We need a floor-mounted six-axis robot arm for tending machines, stacking, gluing and spraying, about 400 a year. Our buyers run the machines themselves, often three shifts, and pay for their own repairs. Their fitters must be able to change any motor with the arm still on its plinth, and set it back to the same positions afterwards. Switching off overnight mustn't lose its position. If an axis runs into the end of its travel at full speed, the main structure has to survive.

It carries 10 kg, gripper included, with the centre of mass up to 100 mm in front of the tool face. Reach is 1,500 mm from the base's turning axis to the wrist centre. From base to tool the axes should do 170, 170, 220, 250, 270 and 335°/s, and the base should turn at least 150° each way. It should come back to a taught point within 0.1 mm. Tools bolt to an ISO 9409-1-50-4-M6 face. With the wrist straight, the last half metre has to go through a 200 mm square opening in a machine's guard. There'll be coolant mist, chips and overspray, so I want motors and cables enclosed, with nothing outside to snag.

The foot has to fit a 450 mm square plinth, and the arm should stay under 170 kg so that the fitters' small hoist can place it. The control cabinet is a separate job: it will hold the drives and give the arm 220 V motor power, about 3 kW in all, and 24 V. You choose the connection at the arm's end.

---

**1. What the load asks of each axis**

The worst static case is the arm stretched level. With estimated link masses, J2 must hold 9.81 × (20×0.30 + 16×0.61 + 10×1.15 + 3.6×1.35 + 10×1.54) ≈ 466 N·m. J3 must hold 9.81 × (10×0.54 + 3.6×0.74 + 10×0.93) ≈ 170 N·m. At J5 the load gives 98 N × 0.232 m = 23 N·m, and the hand's own weight brings that to about 24.

| Axis | Motor, total ratio | Rated / peak, N·m | Needed, N·m |
|---|---|---|---|
| J1 | 1.5 kW, 104.6 | 490 / 1,225 | acceleration only |
| J2 | 1.5 kW, 101 | 580 / 1,730 | 466 |
| J3 | 1 kW, 107.66 | 245 / 612 | 170 |
| J4 | 400 W, 80 | 39 / 98 | 24, hand bent square |
| J5 | 200 W, 60 | 25 / 56 | 24 |
| J6 | 100 W, 50 | 11 / 34 | 4.9 with the load 50 mm off its axis |

J2's rating is 7.16 N·m × 101 × 0.8. At J1 the stretched arm has about 72 kg·m², which the peak torque brings to 170°/s in 72 × 2.97 / 1,225 ≈ 0.17 s, motor rotor not counted.

**2. Drives on the joints, one arm on one side**

Moving J3's motor and reducer to the shoulder would take 7.6 kg off the elbow and save J2 7.6 × 9.81 × 0.61 = 45 N·m. The usual rod to the elbow would run outside the arm, in the chips, so the drive stays on the elbow axis.

A forked upper arm would be stiffer, but its second beam would cover the ends of the J2 and J3 motors. A single beam on the far side leaves both motors free to come out on the near side. Because the load hangs beside it, the beam is a box, closed but for two core holes under screwed covers, 167 × 58 mm halfway along with 8 mm walls. Static bending there is only about 2.3 MPa (289 N·m / 125 cm³, taken with square corners), so strength doesn't set the wall.

**3. A base that turns without winding up its cables**

A motor on the J1 axis would push the harness off that axis. I use a hollow cycloidal reducer and set the motor 88.5 mm behind the axis, with a 28:90 spur stage of module 1.5. The wires hang loose through a sleeve of 38 mm bore. At J1's peak torque the teeth carry about 14.6 N·m / 21 mm = 700 N, or some 95 MPa over 14 mm of face. Gears are case-hardened 16MnCr5.

**4. A slim wrist**

Driving J5 from the elbow would put a shaft down the forearm, where the cables run. Its 1.2 kg motor sits in the wrist instead and costs J3 about 6.5 N·m. A 24:20 belt and a 50:1 strain-wave unit follow it.

The next unit up, with the Ø110 flange used at J4, would leave at most a 3 mm rim in the Ø116 wrist, so the whole wrist would grow. I drew the smaller one, with little reserve at J5, and it falls short of the brief's load.

The J6 leads pass through the Ø40 bore of the support trunnion and wind on a Ø37 drum that turns with the hand. J4 has a hollow shaft, with a 20 mm bore sleeve round the wires.

**5. Stops that meet a crash before the castings do**

J2 and J3 stops are sized for five times the reducer's rated torque. At J2 that is 3,920 N·m / 89.5 mm = 44 kN. The arm's lug is 72 mm long and 17 mm wide, and bends at 44 kN × 15 mm / (17 × 72² / 6) = 45 MPa. The peak in its R15 root is estimated at 180 to 260 MPa, which may pass the yield of A356.

Polyurethane pads stand against two 42CrMo4 blocks, each on two Ø10 hardened dowels: 44 kN / (2 × 78.5 mm²) = 280 MPa in shear if they share. J3's pads bear on lands in its housing.

J1's lug meets a buffered steel post on the base. At 5 × 490 N·m / 0.2 m = 12 kN its Ø25 part sees about 92 MPa; a crash at full speed brings more. J4, J5 and J6 have no stops.

**6. Iron below, aluminium above**

The base never moves, so it is ductile iron. The turret and upper arm castings weigh an estimated 28 kg in A356. Iron would add about 45 kg and break the 170 kg limit.

The foot is 408 mm square with eight M12 anchors. J2's peak torque alone pulls the outermost with about 1.2 kN each (1,730 N·m × 0.382 m / 0.533 m², tipping about the foot's edge).

**7. Keeping dirt out and positions in**

Covers sit on 1 mm NBR gaskets squeezed to 0.8, except the J6 motor's cap, which seats metal to metal. Reducers have their own seals, and labyrinth lips cover the J2 and J3 seams. Over J1's seam hangs a 14 × 2 mm rubber strip, glued round the turret's rim.

Each motor has a brake and a multi-turn absolute encoder. Two lithium cells behind a hatch at the base keep the turn counts, and are changed one at a time. Every axis has a notch on both sides of its seam for a 5 mm gauge pin, from which zero is set again after a motor change. At J1's notches 60 mm of the strip is left unglued, so that it lifts over the pin.

**8. Wiring**

Two bulkhead connectors separate power from encoder lines. A small board in the base makes 5.1 V from the 24 V supply. The arm harness ends at two plug pairs under the elbow's rear cover, so the wrist harness, which flexes hardest, can be changed without the arm's, once the wrist is off the tube. Every motor is earthed, as is every link up to the forearm; the hand is earthed through its motor.

**Making**

- Large bodies and domed covers: sand castings, which suit 400 a year and hollow shapes. They get about 1.1° of draft, 3 mm of stock on machined faces and openings to carry the cores. The upper arm's core rests in both hubs and two Ø62 holes.
- Gears: turned, hobbed, hardened, and ground in the bore.
- Sleeves, post, trunnion, J4 hub and tool flange: turned. The J1 sleeve's seal land is induction hardened and ground.
- Stop blocks: milled from quenched and tempered steel.
- Flat covers, motor plates, brackets and gaskets: laser-cut, the brackets bent once.
- Bought: motors, reducers, bearings, seals, belts, motor and J5 pulleys, connectors, pads, the J1 strip and lifting eyes.

**Assembly and service**

1. Fit J1's reducer and centre gear in the turret, glue the strip round its rim, lower it over the base's sleeve and screw up from below. Add the J1 motor.
2. Fit J2's reducer, stops and motor, then the upper arm with twelve M10 screws.
3. Build the elbow with J3 and J4 and screw it to the arm. Add the forearm tube.
4. Draw in the tested harnesses with their plugs on. Build the wrist on the bench, join it to the tube and plug in J5 and J6.
5. Tension belts, grease, close the covers and set zeros.

Every motor is reached by removing covers. J4's also needs the plug bracket off; J6's needs the cable drum off, and the screw in its shaft's end is reached through the plug hole in the tool flange. The brake leaves with its motor, so the arm must be supported first. With the arm reaching forward, a sling from the fitters' hoist round the forearm's wrist end, 0.45 m from the elbow axis, holds J2 and J3; it carries about 466 N·m / (0.61 + 0.45) m = 440 N.

**Check against the brief**

The model below still lacks the changes asked for here, and they hold up its release.

- Reach: met; 190 + 610 + 700 = 1,500 mm, within half a millimetre at J3's limit.
- 10 kg at 100 mm: held, 24 against 25 N·m at J5, but missed for continuous work. I allow 15 N·m of load there, which is 6.6 kg at 100 mm, or 10 kg only 21 mm ahead of the face. J5 needs a unit of J4's size, for 15 × 39 / 25 ≈ 23 N·m of load. That is only just what 10 kg takes, so my 15 must be checked first; the wrist grows with the unit, and its motor has to be worked out.
- Speeds: met within the motors' top speeds; J1 is closest, at 2,963 of 3,000 rpm. At top speed J2 has 404 N·m continuously, below the 466 needed at full stretch, so that is for short strokes.
- Base turn: met, ±165°.
- Return within 0.1 mm: to be tested from one side. Approached from both sides, missed with the gear play as drawn: 0.18 mm at the J1 pinion becomes 0.12 mm at full reach (0.18 / 67.5 / 32.54 × 1,500), and the reducers' own lost motion adds to it. Unless the cabinet can approach each point from one side, at some cost in time, which I have still to ask, J1's gears and the reducers need less play.
- Tool face: met; four M6 on Ø50, Ø31.5 recess, Ø63 rim and Ø6 pin hole.
- Guard opening: met as drawn, 167 × 142 mm over the covers and the forearm's root flange. The larger wrist must grow by less than the 33 mm left across the covers.
- Foot: met, 408 mm. The connector box above it overhangs a 450 mm plinth by 67 mm, or 95 mm over its sockets.
- Mass: met as drawn, 150 of 170 kg; the larger wrist and steel lugs must stay within the rest.
- Power: to be tested. Lifting with J2 and J3 at full speed takes (466×2.97 + 170×3.84) / 0.8 ≈ 2.5 kW, which leaves little for J1. J1's hardest start ends at 1,225 × 2.97 / 0.8 ≈ 4.5 kW and J2's at 1,730 × 2.97 / 0.8 ≈ 6.4 kW, so the cabinet must bear that briefly or both start more gently.
- Crash: missed at J5, whose hand would strike the bare fork past its range; J4 would twist the harness. J5 needs padded stops, and J4 a trailing one that spares the harness, since a fixed one would cut into its ±180°; their loads and places have to be worked out with the larger wrist. J1 to J3 are to be tested, above all the J2 lug's root. By the estimate it passes the 165 MPa that sand-cast A356-T6 is sure of, and J3's lug bends harder still, at 16.6 kN × 15 mm / (12 × 48² / 6) = 54 MPa against 45. Both lugs must therefore be steel, with their joints to the arm worked out. J1's buffer is too short by its sum: the stretched arm brings 72 × 2.97² / 2 ≈ 318 J, and 11.5 mm at 12 kN takes at most 138 J. It needs more travel, and its post and lug new sums. J6 has nothing to strike. New J2 pads need the upper arm off.
- Position memory: met overnight; at 1 mA an encoder, one 2.4 Ah cell lasts 2.4 / 0.006 = 400 h.
- Motor change: to be tested, and missed for the taught points with pin and notches alone. Each 0.1 mm of pin play in J2's notches is 1.2 mm at the wrist (0.1 × 1,310 / 105), so taught points may need correcting. For 0.1 mm there the play may be only 0.008 mm, so each axis needs a seat for a zeroing probe, whose form and place have to be worked out.
- Mist and chips: missed as drawn. Gaps of 128 × 3 mm under the foot lead to the encoder board, which needs a sealed box, and J6's cap needs a gasket. The labyrinths are to be tested. Through open core holes in the upper arm, mist could pass on by the cable slots to the motors in the turret and elbow, so both holes have covers on gaskets. J1's 2 mm seam has its strip outside the drum, since a lip inside, like J2's, would let coolant run in. The strip ends 2 mm below the drum's edge, because the rear box's top is only 5 mm below it; what still enters drains through the base. The two lifting eyes stand proud, so the fitters unscrew them once the arm is placed, and nothing snags on them.
- Cable life: to be tested. The loops close to an estimated 33 mm at J2 and 10 mm at J5; four bundle diameters at J2 would be about 50, which the hub can't give as drawn, so it must grow or the bundle be split.
- Life in three shifts: not shown. For reducers, bearings and belts it has to be worked out from the buyers' cycles, J5 first.
- Spraying: open. Motors and brakes aren't explosion-proof, so I must ask the buyers what they spray; flammable mist needs a certified arm.

design.py (build123d, millimetres) builds the pieces and their assembly, and ends with product, the parts list, where each made piece names the folder of its shop programs. Its other words: bodies: what moves as one, the first standing still; joins: how the copies of a body hold; joints: a tree, each at 0 in the pose drawn; couples: gears, screws, belts and cables; order: each copy with the way it comes from, and how far; show: about six seconds of the product at work; stands: false if it is held, hung or bolted down; mounted: what a wall, door or bench holds; yearly: how many are made in a year; spec: the ratings, loads, sizes and flows of such a product; drives: what moves each axis; tools: tool points with their payload; unit: two parts of one bought reducer or screw; harnesses: wires and cables with their ends, holds and runs, cut to length; tolerances: datums, sizes and fits that matter, by piece. Part 1 of 5:

FILE: design.py
"""Six-axis industrial robot arm, 10 kg payload, 1,500 mm reach, with enclosed motors and cables.

The arm reaches toward -x. "Near" is the -y side with the motor caps, "far" the +y side with the upper arm.
"""
import contextlib
import dataclasses
import functools
import math
from typing import NamedTuple

from build123d import *


def polar(r, angle, centre=(0, 0)):
    return centre[0] + r * math.cos(math.radians(angle)), centre[1] + r * math.sin(math.radians(angle))


def bolt_circle(d, count, first=0, centre=(0, 0)):
    return [polar(d / 2, first + 360 * k / count, centre) for k in range(count)]


# ---------------------------------------------------------------- axes
J2_AHEAD, J2_HEIGHT = 190, 500
UPPER_ARM, ELBOW_OFFSET, FOREARM, FLANGE_REACH = 610, 165, 680, 132
ARM_LEAN, WRIST_DROP = 33, 60
J2 = (-J2_AHEAD, J2_HEIGHT)  # in the turret
J3 = (0, UPPER_ARM)  # in the upper arm
J4 = (0, ELBOW_OFFSET)  # in the elbow

# ---------------------------------------------------------------- shop standards
STOCK = 3  # on cast faces that are machined
DRAFT = math.tan(math.radians(1.1))
EDGE_BREAK = 0.4  # on the castings' cut edges that a hand meets; it is milled, and the edges are drawn square
SCREW_BOSS, SCREW_BOSS_LENGTH = 12, 20  # round the covers' M5 threads; a thicker one would freeze after the wall that feeds it
GASKET, GASKET_GAP = 1, 0.8  # NBR of 45 Shore A as cut, and as squeezed
PITCH = {3: 0.5, 4: 0.7, 5: 0.8, 6: 1, 8: 1.25, 10: 1.5, 12: 1.75, 16: 2}
CLEARANCE = {3: 3.4, 4: 4.5, 5: 5.5, 6: 6.6, 8: 9, 10: 11, 12: 14}
CAP_HEAD = {3: (5.5, 2.5), 4: (7, 3), 5: (8.5, 4), 6: (10, 5), 8: (13, 6), 10: (16, 8), 12: (18, 10)}  # head, key
SPIGOT_PLAY, BEARING_PLAY, GLUE_PLAY = 0.04, 0.02, 0.1
PRESS, PILLAR_PRESS, BEARING_PRESS = 0.06, 0.04, 0.015
DOWEL, DOWEL_LENGTH, CLOCKING_HOLE = 6, 16, 6.2  # beside a spigot a dowel only clocks the piece; friction carries the torque
PLUG, PLUG_PITCH, PLUG_LENGTH = 8, 1, 8  # grease ports for taper plugs DIN 906 M8 x 1
PILOT_CORD, PILOT_STEP = 1.5, 1.2  # O-ring round a motor's pilot, and the depth of its step
LOCK_WASHER = {4: 0.8, 6: 1, 8: 1.2}
WASHER = {4: (4.3, 9, 0.8), 6: (6.4, 12, 1.6), 8: (8.4, 16, 1.6), 10: (10.5, 20, 2)}
END_WASHER, PULLEY_WASHER = (6.6, 28, 2), (4.3, 12, 1)
EARTH_LUG = 0.8
NOTCH, NOTCH_DEPTH, NOTCH_LENGTH = 5, 2, 8  # at an axis's zero a 5 mm gauge pin lies in a notch on each side of its seam
HATCH, HATCH_WINDOW, HATCH_HOLES = (54, 76), (32, 54), [(u, v) for u in (-21, 21) for v in (-32, 32)]  # over the cells and the J4 belt


# ---------------------------------------------------------------- drives
class Motor(NamedTuple):
    """An AC servo motor. Stator, brake and encoder end so far behind the flange's face."""
    frame: float
    pilot: float
    circle: float
    screw: int
    flange: float
    shaft: float
    shaft_length: float
    key: float
    end_screw: int
    stator: float
    brake: float
    encoder: float
    plug: str

    def holes(self, centre=(0, 0), turn=0):
        return bolt_circle(self.circle, 4, 45 + turn, centre)

    def shoulder(self):
        return 6.5 if self.frame > 80 else 3.5

    def key_top(self):
        return self.shaft / 2 + 0.4 * self.key

    def sockets(self):
        """The mouths of the power socket and the encoder socket."""
        return [(self.frame / 2, 0, -self.brake + (9 if self.frame > 80 else 7)), (self.frame / 2, 0, -self.brake - 6)]


MOTOR_1500 = Motor(130, 110, 145, 8, 12, 22, 55, 6, 6, 95, 130, 163, "Mega-Fit 2x3")
MOTOR_1000 = Motor(80, 70, 90, 5, 8, 19, 35, 6, 6, 100, 130, 155, "Mini-Fit 2x3")
MOTOR_400 = Motor(60, 50, 70, 4, 7, 14, 30, 5, 5, 70, 98, 120, "Micro-Fit 2x3")
MOTOR_200 = Motor(60, 50, 70, 4, 7, 14, 30, 5, 5, 50, 76, 100, "Micro-Fit 2x3")
MOTOR_100 = Motor(40, 30, 46, 4, 5, 8, 25, 3, 3, 38, 62, 94, "Micro-Fit 2x3")
ENCODER_PLUG = "JST PA 7"
PLUG_POCKET = {"Mega-Fit 2x3": (19, 13.6, 11.5), "Mini-Fit 2x3": (14.4, 10.2, 9.5), "Micro-Fit 2x3": (10.5, 7.5, 6.5), ENCODER_PLUG: (16.6, 5.9, 5)}


class Cycloidal(NamedTuple):
    """A two-stage cycloidal reducer on a y axis; motor to face are places along y."""
    flange: float
    spigot: float
    carrier: float
    case_circle: float
    case_count: int
    case_screw: int
    out_circle: float
    out_count: int
    out_screw: int
    motor: float
    floor: float
    seat: float
    rim: float
    seam: float
    face: float
    web: float  # the seat of the screws in the upper arm's web
    deck: float  # the web's outer face
    lug_tip: float  # the end of the upper arm's stop lug
    pad: float  # the length of a stop's pad
    bore: float  # of the barrel
    track: float  # the inner diameter of the ring in which the lug runs
    stop_angle: float  # from the harness to the face of each stop
    cable_angle: float  # where the harness crosses
    arm_angles: tuple  # the upper arm's direction at both ends of the range
    notch: tuple  # radius and angle of the zero notches

    def case_holes(self, centre=(0, 0)):
        """The harness passes between the first two."""
        return bolt_circle(self.case_circle, self.case_count, self.cable_angle - 180 / self.case_count, centre)

    def out_holes(self, centre=(0, 0)):
        return bolt_circle(self.out_circle, self.out_count, 90 + 180 / self.out_count, centre)

    def dowel(self, centre=(0, 0)):
        return polar(self.out_circle / 2, 90, centre)

    def slot_radius(self):
        return self.spigot / 2 + 9

    def slot_ends(self):
        """Angles from the upper arm's beam; the cable guide stays clear of them when a pad is squeezed solid."""
        past = OVERTRAVEL + PAD_SQUEEZE * self.pad_angle() + math.degrees(SLOT_SPARE / self.slot_radius())
        return self.cable_angle - self.arm_angles[1] - past, self.cable_angle - self.arm_angles[0] + past

    def lip(self):
        """The end of the upper arm's lip, which runs in a rebate of the barrel."""
        return self.seam + 1 - LIP_HEIGHT

    def pad_angle(self):
        return math.degrees(4 * self.pad / (self.track + self.bore))

    def lug_ends(self):
        """Angles from the upper arm's beam."""
        free = self.stop_angle + self.pad_angle() + OVERTRAVEL
        return self.cable_angle + free - self.arm_angles[0], self.cable_angle + 360 - free - self.arm_angles[1]


RV2 = Cycloidal(189, 160, 136, 174, 16, 8, 108, 12, 10, motor=0, floor=20, seat=36, rim=54, seam=91, face=96, web=116, deck=133,
                lug_tip=63, pad=50, bore=198, track=160, stop_angle=40, cable_angle=-35, arm_angles=(20, 185), notch=(105, 40))
RV3 = Cycloidal(133, 108, 94, 121, 12, 6, 72, 9, 8, motor=42, floor=57, seat=72, rim=90, seam=116, face=121, web=137, deck=148,
                lug_tip=88, pad=40, bore=162, track=134, stop_angle=48, cable_angle=52, arm_angles=(185, 345), notch=(86.5, -30))
PAD_HEIGHT, PAD_SQUEEZE, OVERTRAVEL = 20, 0.5, 2.5  # a pad is solid at half its length
LUG_ROOT, LUG_SHELF, PAD_NOSE = 15, 22, 8  # the radius at a lug's root, the shelf on which it runs out, and the radius of the pad's nose
BLOCK_ANGLES, BLOCK_HEEL, BLOCK_SOLE = (6, 51.5), 16.5, 9  # J2's stop blocks: the sole's ends and the back of the upstand, from the harness
BLOCK_TOP = RV2.lug_tip + PAD_HEIGHT
STOP_DOWEL, STOP_DOWEL_LENGTH, STOP_DOWEL_HOLE, STOP_DOWEL_ANGLES = 10, 24, 10.1, (22.5, 45)
STOP_DOWEL_DEPTH = STOP_DOWEL_LENGTH - BLOCK_SOLE + 0.5  # in the reducer's flange
LAND_ANGLE, LAND_CORNER = 20, 6.5  # J3's stops are lands in the barrel, which begin so far from the harness
LIP, LIP_HEIGHT, LIP_GAP = 2, 4, 0.5  # labyrinth at the seams of J2 and J3
CABLE_SLOT, SLOT_SPARE = 20, 4
J2_WINDOW, J3_WINDOW = 42, (73, 9, 15)  # the harness passes them with its plugs on: a width; radius, half angle and width
GEAR_NOSE = 28  # of the input gears, beyond the motor's shaft
J2_MOTOR_TURN = -62  # its sockets face the cap's lobe
STUD_HOLES, STUD_RECESS = [polar(70, J2_MOTOR_TURN + a, J2) for a in (90, 180, 270)], 5  # hold the turret on the mill, and are plugged
J2_OUTLET, J2_OUTLET_ANGLE, J3_OUTLET, J3_OUTLET_ANGLE = (12, 0), 55, (50, 0), -8  # grease goes in at the arm's hubs and out through the barrels' backs

# hollow cycloidal reducer and spur stage of J1
RV1_CASE, RV1_CARRIER, RV1_LOW, RV1_HIGH, RV1_CASE_LOW = 222, 182, 147, 215, 170
CARRIER_GAP = 1  # the turret bears on the reducer's case only, and turns so far clear of its standing carrier
RV1_CASE_HOLES, RV1_OUT_HOLES, RV1_DOWEL = bolt_circle(208, 16, 11.25)[1:-1], bolt_circle(152, 12, 15), (-76, 0)
MODULE, WHEEL_TEETH, PINION_TEETH, BACKLASH = 1.5, 90, 28, 0.09  # off each gear; the centres' tolerance and the quench take 0.14 of the 0.18 at most
GEAR_LOW, GEAR_WIDTH, WHEEL_BORE, WHEEL_HOLES = 232, 14, 66, bolt_circle(78, 6)
PINION_HUB, PINION_LENGTH = 30, 49
J1_MOTOR = (MODULE * (WHEEL_TEETH + PINION_TEETH) / 2, 0)
CENTRE_BEARING, CENTRE_BEARINGS_AT = (60, 78, 10), (205, 258)  # 6812
SLEEVE_SEAL = (45, 62, 7)
SLEEVE_BORE, SLEEVE_TOP, SEAL_LAND, SEAL_LEAD = 38, 283, 22, (41.5, 5)  # the lead-in is that of DIN 3760
J1_FILL, J1_FILL_FACE = (0, 102), 306.2  # grease goes in on top of the disc
J1_DRAIN, J1_OUTLET, J1_OUTLET_FACE, OUTLET_BOSS = (0, 54), (0, 118), 179, 160  # and out under the deck, by a hose to the drum's far side
FITTING, FITTING_LENGTH, FITTING_THREAD, HOSE = 14, 18, 6, 8

# HTD 5M belts, 9 wide
BELT_PITCH, BELT_WIDTH, PITCH_LINE, PULLEY_WIDTH = 5, 9, 0.57, 11
TOOTH_DEPTH, TOOTH_RADIUS, TIP_RADIUS, TIP_OFFSET = 2.2, 1.6, 0.48, 2.1
MOTOR_TEETH, J4_TEETH, J5_TEETH = 20, 32, 24
J4_CENTRES, J5_CENTRES = 64.3, 132.5  # belts of 260 and 375
PULLEY_FLANGE, PULLEY_HUB, HUB_LENGTH, PULLEY_WEB, PULLEY_RECESS = 1.5, 27, 10, 5, 1
J4_PULLEY_HOLES, J5_KEY, BELT_SLACK = bolt_circle(33.5, 6), 3, 5
PULLEY_OUT = 17.5  # from a motor's flange to the teeth

# ---------------------------------------------------------------- base
FOOT, FOOT_CORNER, FOOT_TOP, FOOT_PAD_TOP, FOOT_RELIEF = 408, 55, 20, 22, 128
ANCHORS = [(sx * a, sy * b) for a, b in ((178, 135), (135, 178)) for sx in (1, -1) for sy in (1, -1)]  # for M12 anchors
SPOT_FACE, SPOT_FACE_DEPTH = 26, 1.5  # round each anchor
BOX_ANCHORS = ANCHORS[:2]  # close beside the rear box
FOOT_DOWELS, FOOT_DOWEL = [(-160, 160), (160, -160)], 12  # blind from below, for a round and a diamond pin of the floor plate
DRUM, DRUM_TOP, BASE_WALL = 354, 257, 8
DECK_LOW, DECK_HIGH, DECK_DRAINS = 131, 150, bolt_circle(280, 4, 45)
BOX_END, BOX_WIDTH, BOX_TOP = 286, 234, 252
BOX_BLEND, BOX_BLEND_AT, BOX_FLARE = 35, 139, 35  # where its sides sweep into the drum: radius, place and angle
PLATE_SIZE, PLATE_MID, PLATE = (222, 218), 136, 5
PLATE_HOLES = [(y, PLATE_MID + z) for y in (-102, 0, 102) for z in (-100, 0, 100) if y or z]
SOCKETS = [((-12, 100), 86), ((54, 92), 66)]  # place and cut-out of the heavy-duty housings: 16B for power, 10B for the encoders
SOCKET_WIDTH, SOCKET_FLANGE, SOCKET_DEPTH = 36, 4, 16
POWER_PINS = ([(y, z) for z in (-22, -8) for y in (-9, 0, 9)] + [(5 * y - 10, 6 * z + 5) for z in range(4) for y in range(5)]
              + [(y, z) for z in (-17, -3) for y in (-12, -4, 4, 12)])  # 6 x 40 A, 20 x 16 A, 8 x 10 A
SIGNAL_PINS = [(6 * y - 9, 7 * z - 17.5) for z in range(6) for y in range(4)]
BOARD, BOARD_SIZE, BOARD_AT, BOARD_GAP = 1.6, (116, 60), (24, 186), 10
BOARD_HOLES = [(x, y) for x in (-53, 0, 53) for y in (-25, 25)]
BATTERY_AT, BATTERY_HOLES = (-64, 186), [(0, -33), (0, 33)]
CELLS, CELL, CELL_LENGTH = (-7.6, 7.6), 14.5, 50.5
BAR_AT, BAR_HEIGHT, BAR_HOLES, BAR_WAYS = (-70, 96), 9, [(0, -41), (0, 41)], [(0, 6 * k - 33) for k in range(12)]  # earth bar on the plate
BASE_EARTH, BOX_TIE_AT, ANCHOR_HEIGHT, ANCHOR_SEAT = (40, -36), (194, 0), 10, 13
POST_AT, POST, POST_FOOT, POST_HEIGHT, POST_SPIGOT, POST_DEPTH = (200, 0), 25, 7, 30, 30, 36
BUFFER = (28, 48)

# ---------------------------------------------------------------- turret
DISC_LOW, DISC_TOP = 259, 305
BOSS, BOSS_LOW, TURRET_FLOOR, TURRET_WALL = 234, 211, 284, 9
BARREL, BARREL_END = 214, -113
LOBE, LOBE_AT, LOBE_BLEND = 51, (56, -103), 30
BODY_NEAR, BODY_FAR, BODY_FRONT = -118, 88, -120
BODY_REAR, BODY_CORNER = 213, 40
NECK_NEAR, NECK_FAR, NECK_BLEND = -98, 82, 5
NECK_CURVE = [(-139, 300), (-166, 366), (-240, 411)]
LID_HEIGHT, LID_SLOPE = 493, 20  # the cover's seat, on the J1 axis
LID_ROUNDS = [(-64, -101, 14), (168, -78, 37), (24, 0, 200), (180.5, 48, 37), (-64, 71, 14)]
LID_HOLES = [(-69, -70), (-69, 40), (-15, 76), (208, 48), (197, -79), (70, -106)]
EYE_AT, EYE_RIB, EYE_SEAT = (-34, -150), 24, 408
# for the sling's second leg: the line between the eyes passes over the centre of mass; the seat is so high that the ring turns clear of the wall
FAR_EYE_AT, FAR_EYE_SEAT = (-34, 101), 512
TURRET_EARTH = (-14, -50)
TURRET_PAD, TURRET_PAD_FACE = (12, 92, 314, 378), -134
TURRET_PAD_HOLES = [(x, z) for x in (26, 78) for z in (329, 359)]
LUG_REACH, LUG_WIDTH, LUG_TOP = 206, 40, 282
RIB_ANGLE, J1_NOTCH = -42, (176, 90)  # the upright rib on the disc's rim; radius and angle of the zero notches
SEAM_STRIP, SEAM_STRIP_LOW = (14, 2), 255  # hangs from the disc's rim outside the drum, and clears the rear box's top
CAP_HEIGHT, CAP_BEVEL, COVER_WALL = 76, 30, 4.5
CAP_HOLES = [polar(97, a) for a in (62, 180, 250)] + [(97, -40)]

# ---------------------------------------------------------------- upper arm: z along it, x toward its back
ARM_ROWS = [(20, -100, 101, 118, 182), (70, -89, 108, 121, 184), (140, -70, 116, 126, 187), (220, -54, 122, 132, 192),
            (305, -44, 123, 137, 195), (400, -46, 119, 141, 195), (500, -61, 107, 145, 189), (565, -79, 94, 147, 184),
            (604, -83, 83, 148, 181)]  # z, front, back, inner and outer face
ARM_PARTING, ARM_OUTER, ARM_WALL, ARM_EDGE = 165, 188, 8, 13
CORE_HOLES, CORE_HOLE, CORE_SEATS = [(37, 199), (44, 433)], 62, (125, 138)  # the seats are those of their covers
CORE_COVER, CORE_COVER_HOLES = 90, bolt_circle(78, 4, 45)
ARM_TIES, ARM_TIE_ANGLES = [(25, 199), (46, 417)], (90, 110)
ARM_RIB, ARM_RIBS = 15, [(-52, 54, 72, 160), (34, 66, 80, 155), (-42, 574, 558, 500)]  # tie each web to the outer wall, and feed its rim: x, and z of toe, head and end
ARM_TIE_SEAT, ARM_EARTH, HUB_COVER = 176, (53, 199), 3
ARM_BOSSES = [*ARM_TIES, ARM_EARTH]

# ---------------------------------------------------------------- elbow, about J3
ELBOW_BARREL, ELBOW_END, ELBOW_WALL = 177, -98, 7
ELBOW_CAP_HEIGHT, ELBOW_CAP_BEVEL, ELBOW_CAP_HOLES = 43, 14, bolt_circle(158, 4)
NOSE, NOSE_FRONT, NOSE_BACK = 144, -159, -136
BOX_HALF, BOX_BEVEL, ELBOW_REAR = 72, 17, 90
GUSSET_TOP, GUSSET_FOOT = (-102, 48, 96), (-93, 34, 6)  # x, half width, z
TOP_PADS, TOP_PAD_HEIGHT = (-75, 56), 248
REAR_HOLES = [(s * y, z) for y, z in ((57, 222), (57, 108), (29, 52)) for s in (1, -1)]
J4_SEAT, J4_BULKHEAD, J4_OUT, J4_PLATE, MOTOR_PLATE = -131, -120, -149, -61, 5
J4_FLANGE, J4_BODY, J4_OUTPUT, J4_SHAFT, J4_HUB = 110, 90, 85, 38, 130  # strain wave unit, size 25
J4_CASE_HOLES, J4_OUT_HOLES = bolt_circle(102, 12, 15), bolt_circle(68, 8, 22.5)
PILLARS, PILLAR = [polar(55, a, J4) for a in (0, -30, 180, 210)], 12
PILLAR_HEAD, PILLAR_SEAT, PILLAR_THREAD = 15, J4_SEAT + 3, 12
J4_RIM, J5_RIM, J6_RIM, J4_SLEEVE = 8, 7, 8, 25
J4_MOTOR = (0, ELBOW_OFFSET - J4_CENTRES)
BELT_HATCH, BELT_HATCH_FACE, ELBOW_EARTH, J4_NOTCH = (-72, 150), 75, polar(76, -35), (71, 0)
J3_TIE, J3_TIE_SEAT = (67, 33), -66  # radius and angle of the tie beside the J3 motor's plugs
# the plug bracket's own x is up from the J4 axis, and its z forward from its back
PLUG_SEAT, PLUG_SHEET, PLUG_SCREWS, PLUG_TIE = 80, 2, [(57, -15), (57, -37)], (-40, -38)
PLUG_PAIRS = {"wrist power": ("Micro-Fit 2x8", (22, 24), 25.5), "wrist signals": ("Micro-Fit 2x7", (41, 24), 22.5)}  # place and length of its window
PLUG_BOSSES = [(y, ELBOW_OFFSET + x) for x, y in PLUG_SCREWS]

# ---------------------------------------------------------------- forearm and wrist, about the wrist centre
TUBE, TUBE_BORE, TUBE_ROOT, TUBE_FLANGE, ROOT_FLANGE = 98, 84, FOREARM + NOSE_FRONT - 1, 12, 142
ROOT_HOLES, ROOT_DOWEL, ROOT_SPIGOT = bolt_circle(118, 12, 15), (59, 0), 88
FORK_REAR, FORK_NEAR, FORK_FAR, FORK_GAP, THROAT, THROAT_CORNER = 198, -78, 56, 73, 78, 8.5
WRIST_DRUM, FORK_HALF, FORK_CROWN, FORK_SPIGOT = 116, 48, 61, 88
FORK_HOLES = [(y, s * z) for y, z in ((30, 49), (-36, 48), (-64, 20)) for s in (1, -1)]
FORK_DOWEL = (-62, 0)
WRIST_COVER_HOLES = [(-52, 0)] + [(x, s * 41) for x in (98, 190) for s in (1, -1)]
WRIST_COVER, KEYHOLE_TOP = 6, 15.5
J5_FLANGE, J5_BODY, J5_OUTPUT, J5_SHAFT = 93, 72, 56, 10  # strain wave unit, size 20
J5_SEAT, J5_OUT, J5_PLATE = -56, -33, -58
J5_CASE_HOLES, J5_OUT_HOLES = bolt_circle(82, 8, 22.5), bolt_circle(32, 8, 22.5)
J5_PLATE_HOLES = [(x, z) for x in (91, 174) for z in (-27, 27)]
WRIST_BEARING, TRUNNION_SEAT, TRUNNION_FLANGE, TRUNNION_HOLES = (50, 65, 7), 44, 3.5, bolt_circle(66, 4, 45)  # 6810
CHEEK_ROOM, CHEEK_HALF = 82, 34  # the J6 leads roll in it in a flat loop
CHEEK_CLIP, CLIP_BORE, CLIP_LOOP, FOREARM_EARTH = (58, 6), 5, (10, 12), (0, -36)  # the loop's centre lies so far beside and above the screw's seat

# ---------------------------------------------------------------- hand: z along J6, from the wrist centre
HAND_WIDTH, HAND_NOSE, HAND_FRONT, HAND_TAIL = 71, 84, 78.5, -38
TAIL_CAP, TAIL_HOLES = (86, 66, 22), [(x, y) for x in (-35, 35) for y in (-25, 25)]
J6_MOTOR, J6_FLOOR, J6_BACK, J6_SEAT, J6_OUT = 56, 65.8, 66, 71, 113
HAND_SIDE, J6_SHELF = 72, 2  # the hand's sides are faced so far from J5, and end so far behind J6's seat
J6_O_RING = 35  # lies inside the motor's screw holes
J6_FLANGE, J6_PILOT, J6_BODY, J6_OUTPUT = 79, 54, 62, 50  # strain wave unit, size 17
J6_CASE_HOLES, J6_OUT_HOLES = bolt_circle(72.5, 6), bolt_circle(42, 8, 22.5)
RING, RING_STEP, RING_SHOULDER, RING_END, COLLAR = 81, 66, 94, 105, 69
TOOL_HOLES, TOOL_PIN, TOOL_RECESS, TOOL_RIM, TOOL_PILOT = bolt_circle(50, 4, 45), (25, 0), 31.5, 63, 6  # ISO 9409-1-50-4-M6
FLANGE_SEAT, FLANGE_DOWEL_AT, FLANGE_DOWEL, FLANGE_O_RING = 123, (-21, 0), (4, 10), (22, 2)
FLANGE_PLUG, FLANGE_PLUG_PITCH, FLANGE_PLUG_LENGTH = 16, 1.5, 10  # shuts J6's grease room
STAY_DRUM, STAY_WALL, STAY_HEIGHT, STAY_HOLES = 37, 2, 45, [(-10, -7), (10, -7)]  # carries the J6 leads out of the trunnion
STAY_GAP, STAY_TIE, STAY_LEVEL = (-38, 60), -53, 33  # the angles of the gap in its wall and of the tie, and the leads' height
STAY_TIE_HOLE = [(STAY_LEVEL - 4.5, 0)]

BRACKET_HOLES, BRACKET_HEIGHT, BRACKET_BACK, BRACKET = [(36, -6), (36, 6)], 80, 8, 3  # about the harness
BRACKET_END, BRACKET_WIDTH, BRACKET_BEND, BRACKET_TIE, TIE_MOUNT = 41.5, 24, 6, 69, 5
TRUNK, TIE_NOTCH = 12.4, 6  # the sleeved harness at J2 and J3, and the width of a notch for a tie
# a cable guide's own x is radial, and its z runs along the axis from its seat: the upright's inner face, its edges, and its ties
J2_GUIDE_AT, J2_GUIDE_EDGES, J2_GUIDE_TIE, J2_TIE_LEAN = 9.5, (81, 93), (87, 54), 10
J3_GUIDE_AT, J3_GUIDE_EDGES, J3_GUIDE_TIES = 9, (54.5, 64.5), [(62, 40), (28, 81)]
J2_GUIDE_HOLES = [polar(89.5, angle) for angle in (20, 26)]


# ================================================================ sketches and features
class Seat(NamedTuple):
    """A face to work from. Points on it are (x, y), (x, z) or (y, z); out tells which side is open."""
    plane: Plane
    out: int

    @property
    def normal(self):
        return self.plane.z_dir * self.out

    def point(self, spot=(0, 0), height=0):
        return self.plane.from_local_coords((*spot, height * self.out))

    def place(self, spot=(0, 0), height=0, turn=0):
        way = self.plane.x_dir.rotate(Axis((0, 0, 0), self.plane.z_dir), turn)
        return Plane(self.point(spot, height), way, self.normal).location

    def lay(self, face, height=0):
        return self.plane.offset(height * self.out).location * face


def top(z):
    return Seat(Plane.XY.offset(z), 1)


def under(z):
    return Seat(Plane.XY.offset(z), -1)


def near(y):
    return Seat(Plane.XZ.offset(-y), 1)


def far(y):
    return Seat(Plane.XZ.offset(-y), -1)


def rear(x):
    return Seat(Plane.YZ.offset(x), 1)


def front(x):
    return Seat(Plane.YZ.offset(x), -1)


def round_barrel(d, angle, centre=(0, 0)):
    """A face that touches a barrel along y; points on it are (y, 0)."""
    (x, z), (u, w) = polar(d / 2, angle, centre), polar(1, angle)
    return Seat(Plane((x, 0, z), (0, 1, 0), (u, 0, w)), 1)


LID = Seat(Plane(Pos(0, 0, LID_HEIGHT) * Rot(0, LID_SLOPE, 0)), 1)
J2_BACK, J3_BACK = round_barrel(BARREL, J2_OUTLET_ANGLE, J2), round_barrel(ELBOW_BARREL, J3_OUTLET_ANGLE)


def shifted(spots, by):
    return [(u + by[0], v + by[1]) for u, v in spots]


def disc(d, centre=(0, 0), inset=0):
    return Pos(*centre) * Face(Wire.make_circle(d / 2 - inset))


def wrapped(circles, inset=0):
    """The outline of a band round circles (u, v, r), anticlockwise; a negative r is a hollow, 0 a corner."""
    rounds = [(Vector(u, v), r - inset) for u, v, r in circles]
    spans, edges = [], []
    for (a, ra), (b, rb) in zip(rounds, rounds[1:] + rounds[:1]):
        angle = math.atan2((b - a).Y, (b - a).X) - math.acos(max(-1, min(1, (ra - rb) / (b - a).length)))
        spans.append(angle)
    spoke = lambda k, angle: rounds[k][0] + Vector(math.cos(angle), math.sin(angle)) * rounds[k][1]
    for k, (_, r) in enumerate(rounds):
        sweep_angle = (spans[k] - spans[k - 1]) % math.tau - (math.tau if r < 0 else 0)
        if r:
            edges.append(Edge.make_three_point_arc(*(spoke(k, spans[k - 1] + sweep_angle * t) for t in (0, 0.5, 1))))
        edges.append(Edge.make_line(spoke(k, spans[k]), spoke((k + 1) % len(rounds), spans[k])))
    return Face(Wire(edges))


def rounded(corners, inset=0):
    """A polygon of corners (u, v, radius), anticlockwise, drawn in by inset."""
    points, circles = [Vector(*c[:2]) for c in corners], []
    for k, (_, _, r) in enumerate(corners):
        a, b = (points[k] - points[k - 1]).normalized(), (points[(k + 1) % len(points)] - points[k]).normalized()
        mitre = Vector(-a.Y - b.Y, a.X + b.X) / (1 + a.dot(b))
        side = math.copysign(1, a.cross(b).Z)
        radius = side * max(r - side * inset, min(r, 3)) if r else 0
        centre = points[k] + mitre * (inset + radius)
        circles.append((centre.X, centre.Y, radius))
    return wrapped(circles)


def oblong(u0, u1, v0, v1, r, inset=0):
    return rounded([(u0, v0, r), (u1, v0, r), (u1, v1, r), (u0, v1, r)], inset)


def panel(size, r, centre=(0, 0), inset=0):
    return Pos(*centre) * oblong(-size[0] / 2, size[0] / 2, -size[1] / 2, size[1] / 2, r, inset)


def sector(inner, outer, first, last, centre=(0, 0), inset=0):
    """Part of a ring between two diameters, anticlockwise from the first angle to the last."""
    trim = math.degrees(4 * inset / (inner + outer))
    angles = (first + trim, (first + last) / 2, last - trim)
    out, back = [polar(outer / 2 - inset, a, centre) for a in angles], [polar(inner / 2 + inset, a, centre) for a in angles[::-1]]
    return Face(Wire([Edge.make_three_point_arc(*out), Edge.make_line(out[-1], back[0]), Edge.make_three_point_arc(*back), Edge.make_line(back[-1], out[0])]))


def bore_with_lands(d, lands, corner):
    """A bore less what stands on its wall, with the corners that a cutter leaves."""
    face = (disc(d) - lands).face()
    corners = [v for edge in face.edges().filter_by(GeomType.LINE) for v in edge.vertices() if math.hypot(v.X, v.Y) > d / 2 - 0.1]
    return face.fillet_2d(corner, corners)


def slot(a, b, width, inset=0):
    return wrapped([(*a, width / 2), (*b, width / 2)], inset)


def arc_slot(r, first, last, width, centre=(0, 0)):
    with BuildSketch() as sketch:
        SlotArc(Edge.make_three_point_arc(*(polar(r, a, centre) for a in (first, (first + last) / 2, last))), width)
    return sketch.face()


def lofted(seat, outline, stations):
    """A solid through an outline at stations (level, inset)."""
    return Solid.make_loft([seat(level).lay(outline(inset=inset)).outer_wire() for level, inset in stations], ruled=True)


def drafted(seat, outline, low, parting, high, inset=0):
    """A prism from low to high that narrows both ways from the mould's parting."""
    return lofted(seat, outline, [(level, inset + abs(level - parting) * DRAFT) for level in sorted({low, min(max(parting, low), high), high})])


def prism(seat, face, height):
    return Solid.extrude(seat.lay(face), seat.normal * height)


def spun(profile, place=Location()):
    """A profile of corners (r, z) or (r, z, radius), revolved about z."""
    return place * Solid.revolve(Plane.XZ.location * rounded([(*p, 0)[:3] for p in profile]), 360, Axis.Z)


def screw_bosses(seat, spots, above, length=SCREW_BOSS_LENGTH):
    """Cast bosses with round ends, on the wall under a seat."""
    return [spun([(0, -length), (SCREW_BOSS / 2, -length, 5), (SCREW_BOSS / 2, above), (0, above)], seat.place(spot)) for spot in spots]


def shape(function, *sizes):
    return functools.partial(function, *sizes)


def cut(*solids):
    add(list(solids), mode=Mode.SUBTRACT)


def blend(part, solid, radius, where=lambda edge: True):
    """Joins a solid to the part, with a fillet where they meet."""
    add(solid)
    fillet([e for e in part.edges(Select.NEW) if where(e)], radius)


FEATURES, CUTS = [], []


@contextlib.contextmanager
def machining():
    """The features within are cut from the part that is being built, and listed for its programs."""
    CUTS.clear()
    yield
    cut(*CUTS)


def milled(seat, face, height, cutter=20):
    """Clears an outline down to the seat."""
    FEATURES.append(dict(kind="mill", seat=seat, face=face, height=height, cutter=cutter))
    CUTS.append(prism(seat, face, height))


def coved(seat, a, b, height, radius):
    """Ends a rib in an upright face from a to b, with a radius at its foot that runs out to the left."""
    start, along, length = seat.point(a), seat.point(b) - seat.point(a), radius + 5
    left = seat.plane.z_dir.cross(along).normalized()
    FEATURES.append(dict(kind="cove", seat=seat, ends=(a, b), left=left, height=height, radius=radius, length=length))
    profile = rounded([(0, 0, radius), (length, 0, 0), (length, height, 0), (0, height, 0)])
    CUTS.append(Solid.extrude(Plane(start, left, left.cross(seat.normal)).location * profile, along))


def faced(seat, face, height=2 * STOCK):
    """Faces all that stands within an outline."""
    FEATURES.append(dict(kind="face", seat=seat, face=face, height=height))
    CUTS.append(prism(seat, face, height))


def shaved(seat, face, depth):
    """Clears an outline from the seat down, which leaves an upright face."""
    FEATURES.append(dict(kind="side", seat=seat, face=face, depth=depth))
    CUTS.append(prism(seat, face, -depth))


def back_faced(seat, depth, inner, outer):
    """Faces the back of a flange, round a neck, and breaks its edge."""
    FEATURES.append(dict(kind="back", seat=seat, depth=depth, inner=inner, outer=outer, width=6))
    CUTS.append(spun([(inner / 2, -depth - 6), (outer / 2, -depth - 6), (outer / 2, -depth), (inner / 2, -depth)], seat.place()))


def broken(*seats):
    """Breaks the square edges of the faces that lie on these seats."""
    FEATURES.extend(dict(kind="break", seat=seat) for seat in seats)


def mouths_broken(*seats):
    """Breaks only the edges of the holes in these seats."""
    FEATURES.extend(dict(kind="mouths", seat=seat) for seat in seats)


def slanted_mouths_broken(seat, spots, d):
    """Breaks the edges where counterbores, with their floors on this seat, come out through a bevel."""
    FEATURES.append(dict(kind="slanted", seat=seat, spots=spots, d=d))


def gap_broken(seat, cheek, width, throat, corner):
    """Breaks the edges round a fork's gap on one side of its middle plane; cheek is the outline (x, z) of both."""
    FEATURES.append(dict(kind="gap", seat=seat, cheek=cheek, width=width, throat=throat, corner=corner))


def holes(kind, seat, spots, wall, **sizes):
    FEATURES.append(dict(kind=kind, seat=seat, spots=spots, **sizes))
    tool = spun([(0, wall[0][1]), *wall, *([(0, wall[-1][1])] if wall[-1][0] else [])][::-1])
    CUTS.extend(seat.place(spot) * tool for spot in spots)


def mouth(d, lead):
    return [(d / 2 + lead, 0), (d / 2, -lead)] if lead else [(d / 2, 0)]


def drill_point(d, depth, angle=140):
    return [(d / 2, -depth), (0, -depth - d / 2 * math.tan(math.radians(90 - angle / 2)))]


def bored(seat, d, depth, centre=(0, 0), lead=0.5, fit=False):
    """A bore with a lead-in is a fit."""
    holes("bore", seat, [centre], [*mouth(d, lead), (d / 2, -depth)], d=d, depth=depth, lead=lead, fit=fit or lead > 0)


def drilled(seat, spots, d, depth, lead=0, angle=140):
    holes("drill", seat, spots, mouth(d, lead) + drill_point(d, depth, angle), d=d, depth=depth, lead=lead)


def counterbored(seat, spots, d, depth):
    holes("counterbore", seat, spots, [(d / 2, 0), (d / 2, -depth)], d=d, depth=depth)


def reamed(seat, spots, d, depth):
    wall = [*mouth(d, 0.3), (d / 2, -depth), (d / 2 - 0.1, -depth), *drill_point(d - 0.2, depth + 1)]
    holes("ream", seat, spots, wall, d=d, depth=depth, pilot=d - 0.2, pilot_depth=depth + 1, lead=0.3)


def tapped(seat, spots, d, depth, pitch=None, lead=0):
    pitch = pitch or PITCH[d]
    pilot, pilot_depth = d - pitch, depth + 2 * pitch
    wall = [*mouth(d, lead), (d / 2, -depth), (pilot / 2, -depth), *drill_point(pilot, pilot_depth)]
    holes("tap", seat, spots, wall, d=d, depth=depth, pitch=pitch, pilot=pilot, pilot_depth=pilot_depth, lead=lead)


def ported(seat, spots, depth, passage=0):
    if passage:
        drilled(seat, spots, PLUG - 2, passage)
    tapped(seat, spots, PLUG, depth, PLUG_PITCH)


def zero_notch(seat, r, angle, centre=(0, 0), length=NOTCH_LENGTH, depth=NOTCH_DEPTH):
    """Runs back from a seam's face, in a rim of radius r."""
    floor = Seat(seat.plane.offset(-length * seat.out), seat.out)
    milled(floor, slot(polar(r - depth + NOTCH / 2, angle, centre), polar(r + NOTCH, angle, centre), NOTCH), length + 0.5, 4)


def o_ring_step(seat, motor, centre=(0, 0)):
    bored(seat, motor.pilot + 4, PILOT_STEP, centre, lead=0)


def turned(outside, inside=(), edge=0.5):
    """A turned blank from steps (diameter, from, to) or a cone's end (diameter, at) along z; its square outer corners are chamfered."""
    line = lambda steps: [(d / 2, z) for d, *ends in steps for z in ends]
    corners = [Vector(p) for p in line(outside) + line(inside or [(0, outside[0][1], outside[-1][-1])])[::-1]]
    profile = []
    for k, p in enumerate(corners):
        a, b = p - corners[k - 1], corners[(k + 1) % len(corners)] - p
        size = min(edge, a.length / 3, b.length / 3)
        profile += [p - a.normalized() * size, p + b.normalized() * size] if p.X and a.cross(b).Z > 0 and abs(a.dot(b)) < 1e-6 else [p]
    profile = [(p.X, p.Y) for p in profile]
    FEATURES.append(dict(kind="turn", profile=profile))
    add(spun(profile))


def keyway(shaft, key, low, high):
    reach = shaft / 2 + 0.4 * key + 0.3
    FEATURES.append(dict(kind="keyway", width=key, reach=reach, low=low, high=high))
    cut(prism(top(low), oblong(0, reach, -key / 2, key / 2, 0), high - low))


def plate(face, thickness, spots=(), d=0, windows=()):
    """A flat piece with screw holes and windows."""
    with BuildPart() as part:
        with BuildSketch():
            add(face)
            for window in windows:
                add(window, mode=Mode.SUBTRACT)
            if spots:
                with Locations(*spots):
                    Circle(d / 2, mode=Mode.SUBTRACT)
        extrude(amount=thickness)
    return part.part


def bent(foot, upright, at, thickness, radius):
    """Sheet with one square bend along x: a foot (x, y) on z = 0, and an upright (x, z) whose inner face is y = at. Both run straight into the corner."""
    side, span = math.copysign(1, foot.center().Y - at), 200
    start = at + side * radius
    foot, upright = foot - panel((span, span), 0, (0, start - side * span / 2)), upright - panel((span, span), 0, (0, radius + thickness - span / 2))
    FEATURES.append(dict(kind="bend", foot=foot, upright=upright, start=start, side=side, thickness=thickness, radius=radius, spots=[]))
    with BuildPart() as part:
        add([prism(top(0), face, thickness) for face in foot.faces()])
        ends = part.faces().filter_by(Axis.Y).filter_by_position(Axis.Y, start - 0.01, start + 0.01)
        revolve(ends, Axis((0, start, radius + thickness), (-side, 0, 0)), 90)
        add([prism(far(at), face, -side * thickness) for face in upright.faces()])
    return part.part


MACHINING = {}


def piece(make):
    """Builds a piece once, and keeps its features under its folder's name."""
    @functools.cache
    def build():
        FEATURES.clear()
        solid = make()
        MACHINING[make.__name__.removeprefix("make_")] = list(FEATURES)
        return solid
    return functools.wraps(make)(build)


# ================================================================ base
def box_outline(inset=0):
    sweep_at = (BOX_BLEND_AT, BOX_WIDTH / 2)
    side = [(BOX_END + STOCK + 1.5, BOX_WIDTH / 2, 9), (*sweep_at, BOX_BLEND), (*polar(50, 180 - BOX_FLARE, sweep_at), 9)]
    return rounded(side + [(x, -y, r) for x, y, r in side[::-1]], inset - (BOX_TOP - FOOT_TOP) * DRAFT / 2)


def foot_relief():
    """The way between the foot's pads; its flared ends take 2 mm off their corners."""
    start, half = FOOT / 2 - 2, FOOT_RELIEF / 2
    end = [(start, -half, 0), (start + 25, -half - 25, 11), (start + 25, half + 25, 11), (start, half, 0)]
    return rounded(end + [(-x, -y, r) for x, y, r in end])


@functools.cache
def base_skin():
    with BuildPart() as part:
        drum_foot = DRUM + 2 * (DRUM_TOP - FOOT_TOP) * DRAFT - 2
        add(drafted(top, shape(disc, drum_foot), FOOT_TOP, FOOT_TOP, DRUM_TOP + STOCK))
        box = drafted(top, box_outline, FOOT_TOP, FOOT_TOP, BOX_TOP)
        add(box.fillet(6, box.edges().group_by(Axis.Z)[-1]))
        fillet([e for e in part.edges(Select.NEW) if e.center().Z > FOOT_TOP + 1], 4)
        cut(prism(rear(BOX_END + STOCK), disc(700), 10))
        foot_blend = [(150, FOOT_TOP), (drum_foot / 2 + 12, FOOT_TOP), (drum_foot / 2 + 0.5, FOOT_TOP + 1, 10), (drum_foot / 2 - 1, FOOT_TOP + 14), (150, FOOT_TOP + 14)]
        add(spun(foot_blend))
        add(drafted(top, shape(oblong, -FOOT / 2, FOOT / 2, -FOOT / 2, FOOT / 2, FOOT_CORNER), -STOCK, FOOT_TOP, FOOT_TOP))
        edge = FOOT / 2 - 1
        pad = [(edge, 108, 4), (edge, edge, FOOT_CORNER - 1), (108, edge, 4), (108, 168, 12), (142, 142, 60), (168, 108, 12)]
        with PolarLocations(0, 4):
            add(lofted(top, shape(rounded, pad), [(FOOT_TOP, 0), (FOOT_PAD_TOP + 1, 1)]))
    return part.part


@functools.cache
def base_rooms():
    """The room under the deck with the rear box, and the well above the deck."""
    inner = DRUM / 2 - BASE_WALL
    with BuildPart() as lower:
        add(prism(rear(100), oblong(-BOX_WIDTH / 2, BOX_WIDTH / 2, FOOT_TOP, BOX_TOP, 16, BASE_WALL), BOX_END - 114))
        cut(spun([(0, 0), (DRUM / 2 + 4, 0), (DRUM / 2 - 1, DRUM_TOP), (0, DRUM_TOP)]))
        boss = BOX_TOP - POST_DEPTH - BASE_WALL
        cut(spun([(0, boss), (28, boss, 5), (32, BOX_TOP), (0, BOX_TOP)], Pos(*POST_AT)))
        add(prism(rear(BOX_END - 20), oblong(-94, 94, PLATE_MID - 92, PLATE_MID + 92, 12), 30))
        add(prism(rear(120), oblong(-70, 70, FOOT_TOP + BASE_WALL + 2, 120, 16), 80))
        add(spun([(0, -STOCK), (inner + 3, -STOCK), (inner + 1, DECK_LOW + 4, 8), (104, DECK_LOW + 4, 6), (94, DECK_LOW - STOCK, 6), (0, DECK_LOW - STOCK)]))
        cut(prism(far(OUTLET_BOSS), slot(J1_OUTLET, (0, DECK_HIGH), 22), 20))
    well = spun([(0, DECK_HIGH + STOCK), (100, DECK_HIGH + STOCK, 6), (110, DECK_HIGH - 3, 6), (inner - 2, DECK_HIGH - 3, 8), (inner + 0.5, DRUM_TOP + STOCK), (0, DRUM_TOP + STOCK)])
    return lower.part, well


@piece
def make_base():
    with BuildPart() as part:
        add(base_skin())
        cut(*base_rooms())
        with machining():
            drilled(under(DECK_LOW + 4), DECK_DRAINS, 8, 14, lead=EDGE_BREAK)
            faced(under(0), oblong(-210, 210, -210, 210, 20))
            for angle in (0, 90):
                milled(under(3), Rot(0, 0, angle) * foot_relief(), 3)
            milled(under(DECK_LOW), disc(204), STOCK + 1)
            reamed(under(0), FOOT_DOWELS, FOOT_DOWEL, 13)
            counterbored(under(3), [BOX_TIE_AT], 10, ANCHOR_SEAT - 3)
            drilled(under(ANCHOR_SEAT), [BOX_TIE_AT], CLEARANCE[5], 17)
            tapped(under(DECK_LOW), [BASE_EARTH], 4, 10)
            ported(under(DECK_LOW), [J1_DRAIN], 20)
            faced(top(DRUM_TOP), disc(DRUM + 20))
            zero_notch(top(DRUM_TOP), *J1_NOTCH)
            milled(top(DRUM_TOP - NOTCH_LENGTH), disc(8, polar(J1_NOTCH[0] + 2.8, J1_NOTCH[1])), NOTCH_LENGTH + 0.5, 4)  # breaks the notch's edges
            milled(top(DECK_HIGH), disc(220), STOCK + 1)
            bored(top(DECK_HIGH), RV1_CARRIER, DECK_HIGH - RV1_LOW)
            bored(top(RV1_LOW), SLEEVE_SEAL[0], RV1_LOW - DECK_LOW + 1)
            drilled(top(RV1_LOW), RV1_OUT_HOLES, CLEARANCE[10], 18)
            reamed(top(RV1_LOW), [RV1_DOWEL], CLOCKING_HOLE, 9)
            drilled(top(BOX_TOP), [POST_AT], CLEARANCE[12], POST_DEPTH + BASE_WALL + 1)
            bored(top(BOX_TOP), POST_SPIGOT, POST_DEPTH, POST_AT)
            drilled(under(0), ANCHORS, CLEARANCE[12], FOOT_PAD_TOP + 2, lead=EDGE_BREAK)
            counterbored(top(FOOT_PAD_TOP + 1), ANCHORS, SPOT_FACE, SPOT_FACE_DEPTH)
            washer_seat = top(FOOT_PAD_TOP + 1 - SPOT_FACE_DEPTH)
            drilled(washer_seat, BOX_ANCHORS, CLEARANCE[12], 1, lead=EDGE_BREAK)
            shaved(top(BOX_TOP), oblong(BOX_END, BOX_END + 10, -122, 122, 0), BOX_TOP - FOOT_TOP + 2)
            tapped(rear(BOX_END), PLATE_HOLES, 5, 10)
            ported(far(J1_OUTLET_FACE), [J1_OUTLET], J1_OUTLET_FACE - OUTLET_BOSS + 2)
            broken(under(0), under(3), under(FOOT_TOP), top(DRUM_TOP), top(BOX_TOP))
            mouths_broken(top(FOOT_PAD_TOP + 1), washer_seat)
    return part.part


# ================================================================ turret
def shoulder_outline(centre=(0, 0), inset=0):
    """The barrel with the lobe that holds the J2 motor's plugs."""
    r, apart = BARREL / 2 + LOBE_BLEND + 0.1, math.hypot(*LOBE_AT)
    spread = math.acos((r * r + apart * apart - (LOBE + LOBE_BLEND + 0.1) ** 2) / (2 * r * apart))
    hollow = polar(r, math.degrees(math.atan2(LOBE_AT[1], LOBE_AT[0]) - spread))
    return Pos(*centre) * wrapped([(0, 0, BARREL / 2), (*hollow, -LOBE_BLEND), (*LOBE_AT, LOBE)], inset)


def turret_body(inset=0):
    """The J1 motor's housing, which swells out behind the disc."""
    with BuildPart() as part:
        foot, back = DRUM / 2 - 19 - inset, BODY_REAR - inset
        add(spun([(0, DISC_TOP - 3), (foot, DISC_TOP - 3), (back, DISC_TOP + 42, 90 - inset), (back, 580), (0, 580)], Rot(0, 0, 180)))
        add(prism(far(BODY_NEAR + inset), oblong(0, 300, 290, 600, 0), BODY_FAR - BODY_NEAR - 2 * inset), mode=Mode.INTERSECT)
        fillet([e for e in part.edges() if e.center().X > 90 and e.bounding_box().size.Z > 1], BODY_CORNER - inset)
        nose = [(BODY_FRONT, BODY_NEAR, 70), (inset, BODY_NEAR, 0), (inset, BODY_FAR, 0), (BODY_FRONT, BODY_FAR, 20)]
        add(prism(top(DISC_TOP - 3), rounded(nose, inset), 583 - DISC_TOP))
    return part.part


def neck_outline(inset=0):
    curve = shifted(NECK_CURVE[:1], (inset, 0)) + shifted(NECK_CURVE[1:], (inset, inset))
    back = [curve[-1], (-190, 470), (-70, 470), (-70, curve[0][1]), curve[0]]
    return Face(Wire([Edge.make_three_point_arc(*curve), *(Edge.make_line(a, b) for a, b in zip(back, back[1:]))]))


def roof(seat, level=STOCK, span=400):
    """All that lies beyond a face's stock, which has draft both ways from the seat's v = 0."""
    rise = span * DRAFT
    outline = [(-span, level - rise), (0, level), (span, level - rise), (span, 200), (-span, 200)]
    face = Face(Wire.make_polygon([seat.point((-span, v), h) for v, h in outline]))
    return Solid.extrude(face, seat.plane.x_dir * 2 * span)

@functools.cache
def turret_skin():
    with BuildPart() as body:
        add(turret_body())
        cut(roof(LID, STOCK + 1.5))
        rib = prism(top(DISC_TOP - 3), wrapped([(*EYE_AT, EYE_RIB / 2), (EYE_AT[0], -100, EYE_RIB / 2 + 1.5)]), 120)
        blend(body, rib - roof(top(EYE_SEAT), STOCK + 2.5), 3, lambda e: e.center().Z > DISC_TOP)
        rib = prism(top(DISC_TOP - 3), wrapped([(*FAR_EYE_AT, EYE_RIB / 2), (FAR_EYE_AT[0], 70, EYE_RIB / 2 + 1)]), 230)
        blend(body, rib - roof(top(FAR_EYE_SEAT), STOCK + 2), 3, lambda e: e.length > 100)
    with BuildPart() as shoulder:
        add(drafted(near, shape(shoulder_outline, J2), BARREL_END - STOCK, 0, 0))
        add(drafted(near, shape(disc, BARREL, J2), 0, 0, RV2.seam + STOCK))
        neck = drafted(near, neck_outline, NECK_NEAR, 0, NECK_FAR)
        blend(shoulder, neck.fillet(10, [e for e in neck.edges().filter_by(GeomType.CIRCLE) if abs(e.center().Y) > 1]), 8, lambda e: e.center().X < -150)
        blend(shoulder, prism(top(DISC_TOP - 10), disc(DRUM - 9), 20) - roof(top(DISC_TOP)), NECK_BLEND)
    with BuildPart() as part:
        add(spun([(0, DISC_LOW - STOCK), (DRUM / 2, DISC_LOW - STOCK), (DRUM / 2, DISC_TOP + 9), (0, DISC_TOP + 9)]))
        cut(roof(top(DISC_TOP)))
        blend(part, body.part, 3)
        cut(spun([(DRUM / 2 + 1, DISC_TOP - 4), (DRUM / 2 + 1, DISC_TOP + 3.5), (DRUM / 2 - 4, DISC_TOP + 3.5)]))
        add([prism(top(BOSS_LOW - STOCK), outline, 55) for outline in (disc(BOSS), disc(62, J1_MOTOR))])
        add(shoulder.part)
        blend(part, lofted(near, shape(oblong, *TURRET_PAD, 7), [(-90, -2), (TURRET_PAD_FACE - 2, 0)]), 3)
        add(drafted(near, shape(oblong, -LUG_REACH, -160, DISC_LOW - 2.5, LUG_TOP, 3), -LUG_WIDTH / 2, 0, LUG_WIDTH / 2))
        x, y = polar(DRUM / 2 + 2, RIB_ANGLE)
        add(lofted(near, shape(oblong, x - 14, x + 5, DISC_LOW + 1, DISC_TOP - 1, 3), [(y + 20, -0.5), (y - 3, 0)]))
    return part.part


def motor_well(inset=0):
    """The floor of the turret, on which the J1 motor stands."""
    x, r = J1_MOTOR[0], MOTOR_1500.frame / 2 + 3
    return rounded([(-45, -r, 14), (x + r - 14, -r, 14), (x + r, 14 - r, 14), (x + r, r - 14, 14), (x + r - 14, r, 14), (-45, r, 14)], inset)


def motor_pad(inset=0):
    x, r = J1_MOTOR[0], MOTOR_1500.frame / 2 - 5
    return rounded([(-29, -r, 10), (x + r, -r, 10), (x + r, r, 10), (x - r, r, 10), (x - r - 12, 45, 10), (-29, 45, 10)], inset)


@functools.cache
def turret_rooms():
    """The rooms of both motors and their gears, and the hollow under the disc."""
    with BuildPart() as room:
        add(turret_body(TURRET_WALL))
        add(prism(far(NECK_NEAR + TURRET_WALL), neck_outline(TURRET_WALL), NECK_FAR - NECK_NEAR - 2 * TURRET_WALL))
        cut(prism(under(DISC_TOP - 3), disc(600), 50))
        cut(prism(far(RV2.motor - STOCK), disc(BARREL - 2, J2), 100))
        cut(*screw_bosses(LID, LID_HOLES[2:], 80))
        cut(Pos(LID.normal * -20) * prism(LID, oblong(-160, -59, -130, 100, 0), 120))
        cut(roof(LID, STOCK + 8))
        add([prism(top(TURRET_FLOOR - 2), outline, 40) for outline in (motor_well(), disc(154))])
        cut(prism(under(TURRET_FLOOR + STOCK), motor_pad(), 10))
        add(spun([(0, 222), (22, 222, 4), (22, TURRET_FLOOR - 4, 3), (52, TURRET_FLOOR - 4, 3), (52, DISC_TOP), (0, DISC_TOP)], Pos(*J1_MOTOR)))
        add(prism(top(245), arc_slot(58, 80, 280, 22), 24))
        add(prism(top(252), slot((0, 58), (0, J1_FILL[1] - 2), 16), 15))
        with BuildPart():
            add(lofted(near, shape(shoulder_outline, J2), [(BARREL_END - STOCK, TURRET_WALL), (RV2.motor - STOCK, TURRET_WALL + 1)]))
            cut(*screw_bosses(near(BARREL_END), shifted(CAP_HOLES, J2), 9))
        for start, inner in ((-20, RV2.flange / 2 + 0.5), (RV2.seat + STOCK, 84)):
            add(prism(far(start), Pos(*J2) * Rot(0, 0, RV2.cable_angle) * oblong(inner, 130, -J2_WINDOW / 2, J2_WINDOW / 2, 8), BODY_FAR - TURRET_WALL - 1 - start))
    reducer = spun([(0, RV2.floor + STOCK), (RV2.spigot / 2 - STOCK, RV2.floor + STOCK, 4), (RV2.spigot / 2 - STOCK, RV2.seat + STOCK, 4), (95, RV2.seat + STOCK, 4),
                    (96, RV2.seam + STOCK), (0, RV2.seam + STOCK)], far(0).place(J2))
    gears = spun([(0, BOSS_LOW - STOCK), (71, BOSS_LOW - STOCK), (71, 252, 5), (35, 252, 3), (35, 265, 3), (20, 265, 3), (20, TURRET_FLOOR + 5), (0, TURRET_FLOOR + 5)])
    with BuildPart() as skirt:
        rim, ceiling = DRUM / 2 - 14, DISC_TOP - 13
        add(spun([(88, 242, 8), (BOSS / 2, 242), (BOSS / 2, DISC_LOW - STOCK), (rim, DISC_LOW - STOCK), (rim, ceiling, 8), (88, ceiling, 8)]))
        cut(prism(top(TURRET_FLOOR - 23), motor_well(-8), 40), prism(top(BOSS_LOW), disc(62, J1_MOTOR), 55))
        cut(prism(top(BOSS_LOW), slot((0, 58), (0, J1_FILL[1] - 2), 30), 63), prism(top(BOSS_LOW), slot((0, 58), J1_FILL, 2 * PLUG), 90))
    return room.part + reducer + gears, skirt.part


def cycloidal_seat(rv, motor, centre, turn):
    """Seats of a reducer and its motor on both sides of a barrel's bulkhead; all screw holes end short of the grease."""
    bored(far(rv.seam), rv.bore + 2 * (LIP + LIP_GAP), LIP_HEIGHT, centre, lead=0.3)
    zero_notch(far(rv.seam), *rv.notch, centre)
    bored(far(rv.seat), rv.spigot, rv.seat - rv.floor, centre, lead=1)
    bored(far(rv.floor), motor.pilot, rv.floor - rv.motor + STOCK + 1, centre, lead=0, fit=True)
    tapped(far(rv.seat), rv.case_holes(centre), rv.case_screw, 2 * rv.case_screw + 4)
    milled(near(rv.motor), disc(motor.frame * 1.3 + 6, centre), STOCK + 1)
    o_ring_step(near(rv.motor), motor, centre)
    tapped(near(rv.motor), motor.holes(centre, turn), motor.screw, 1.5 * motor.screw + 2)
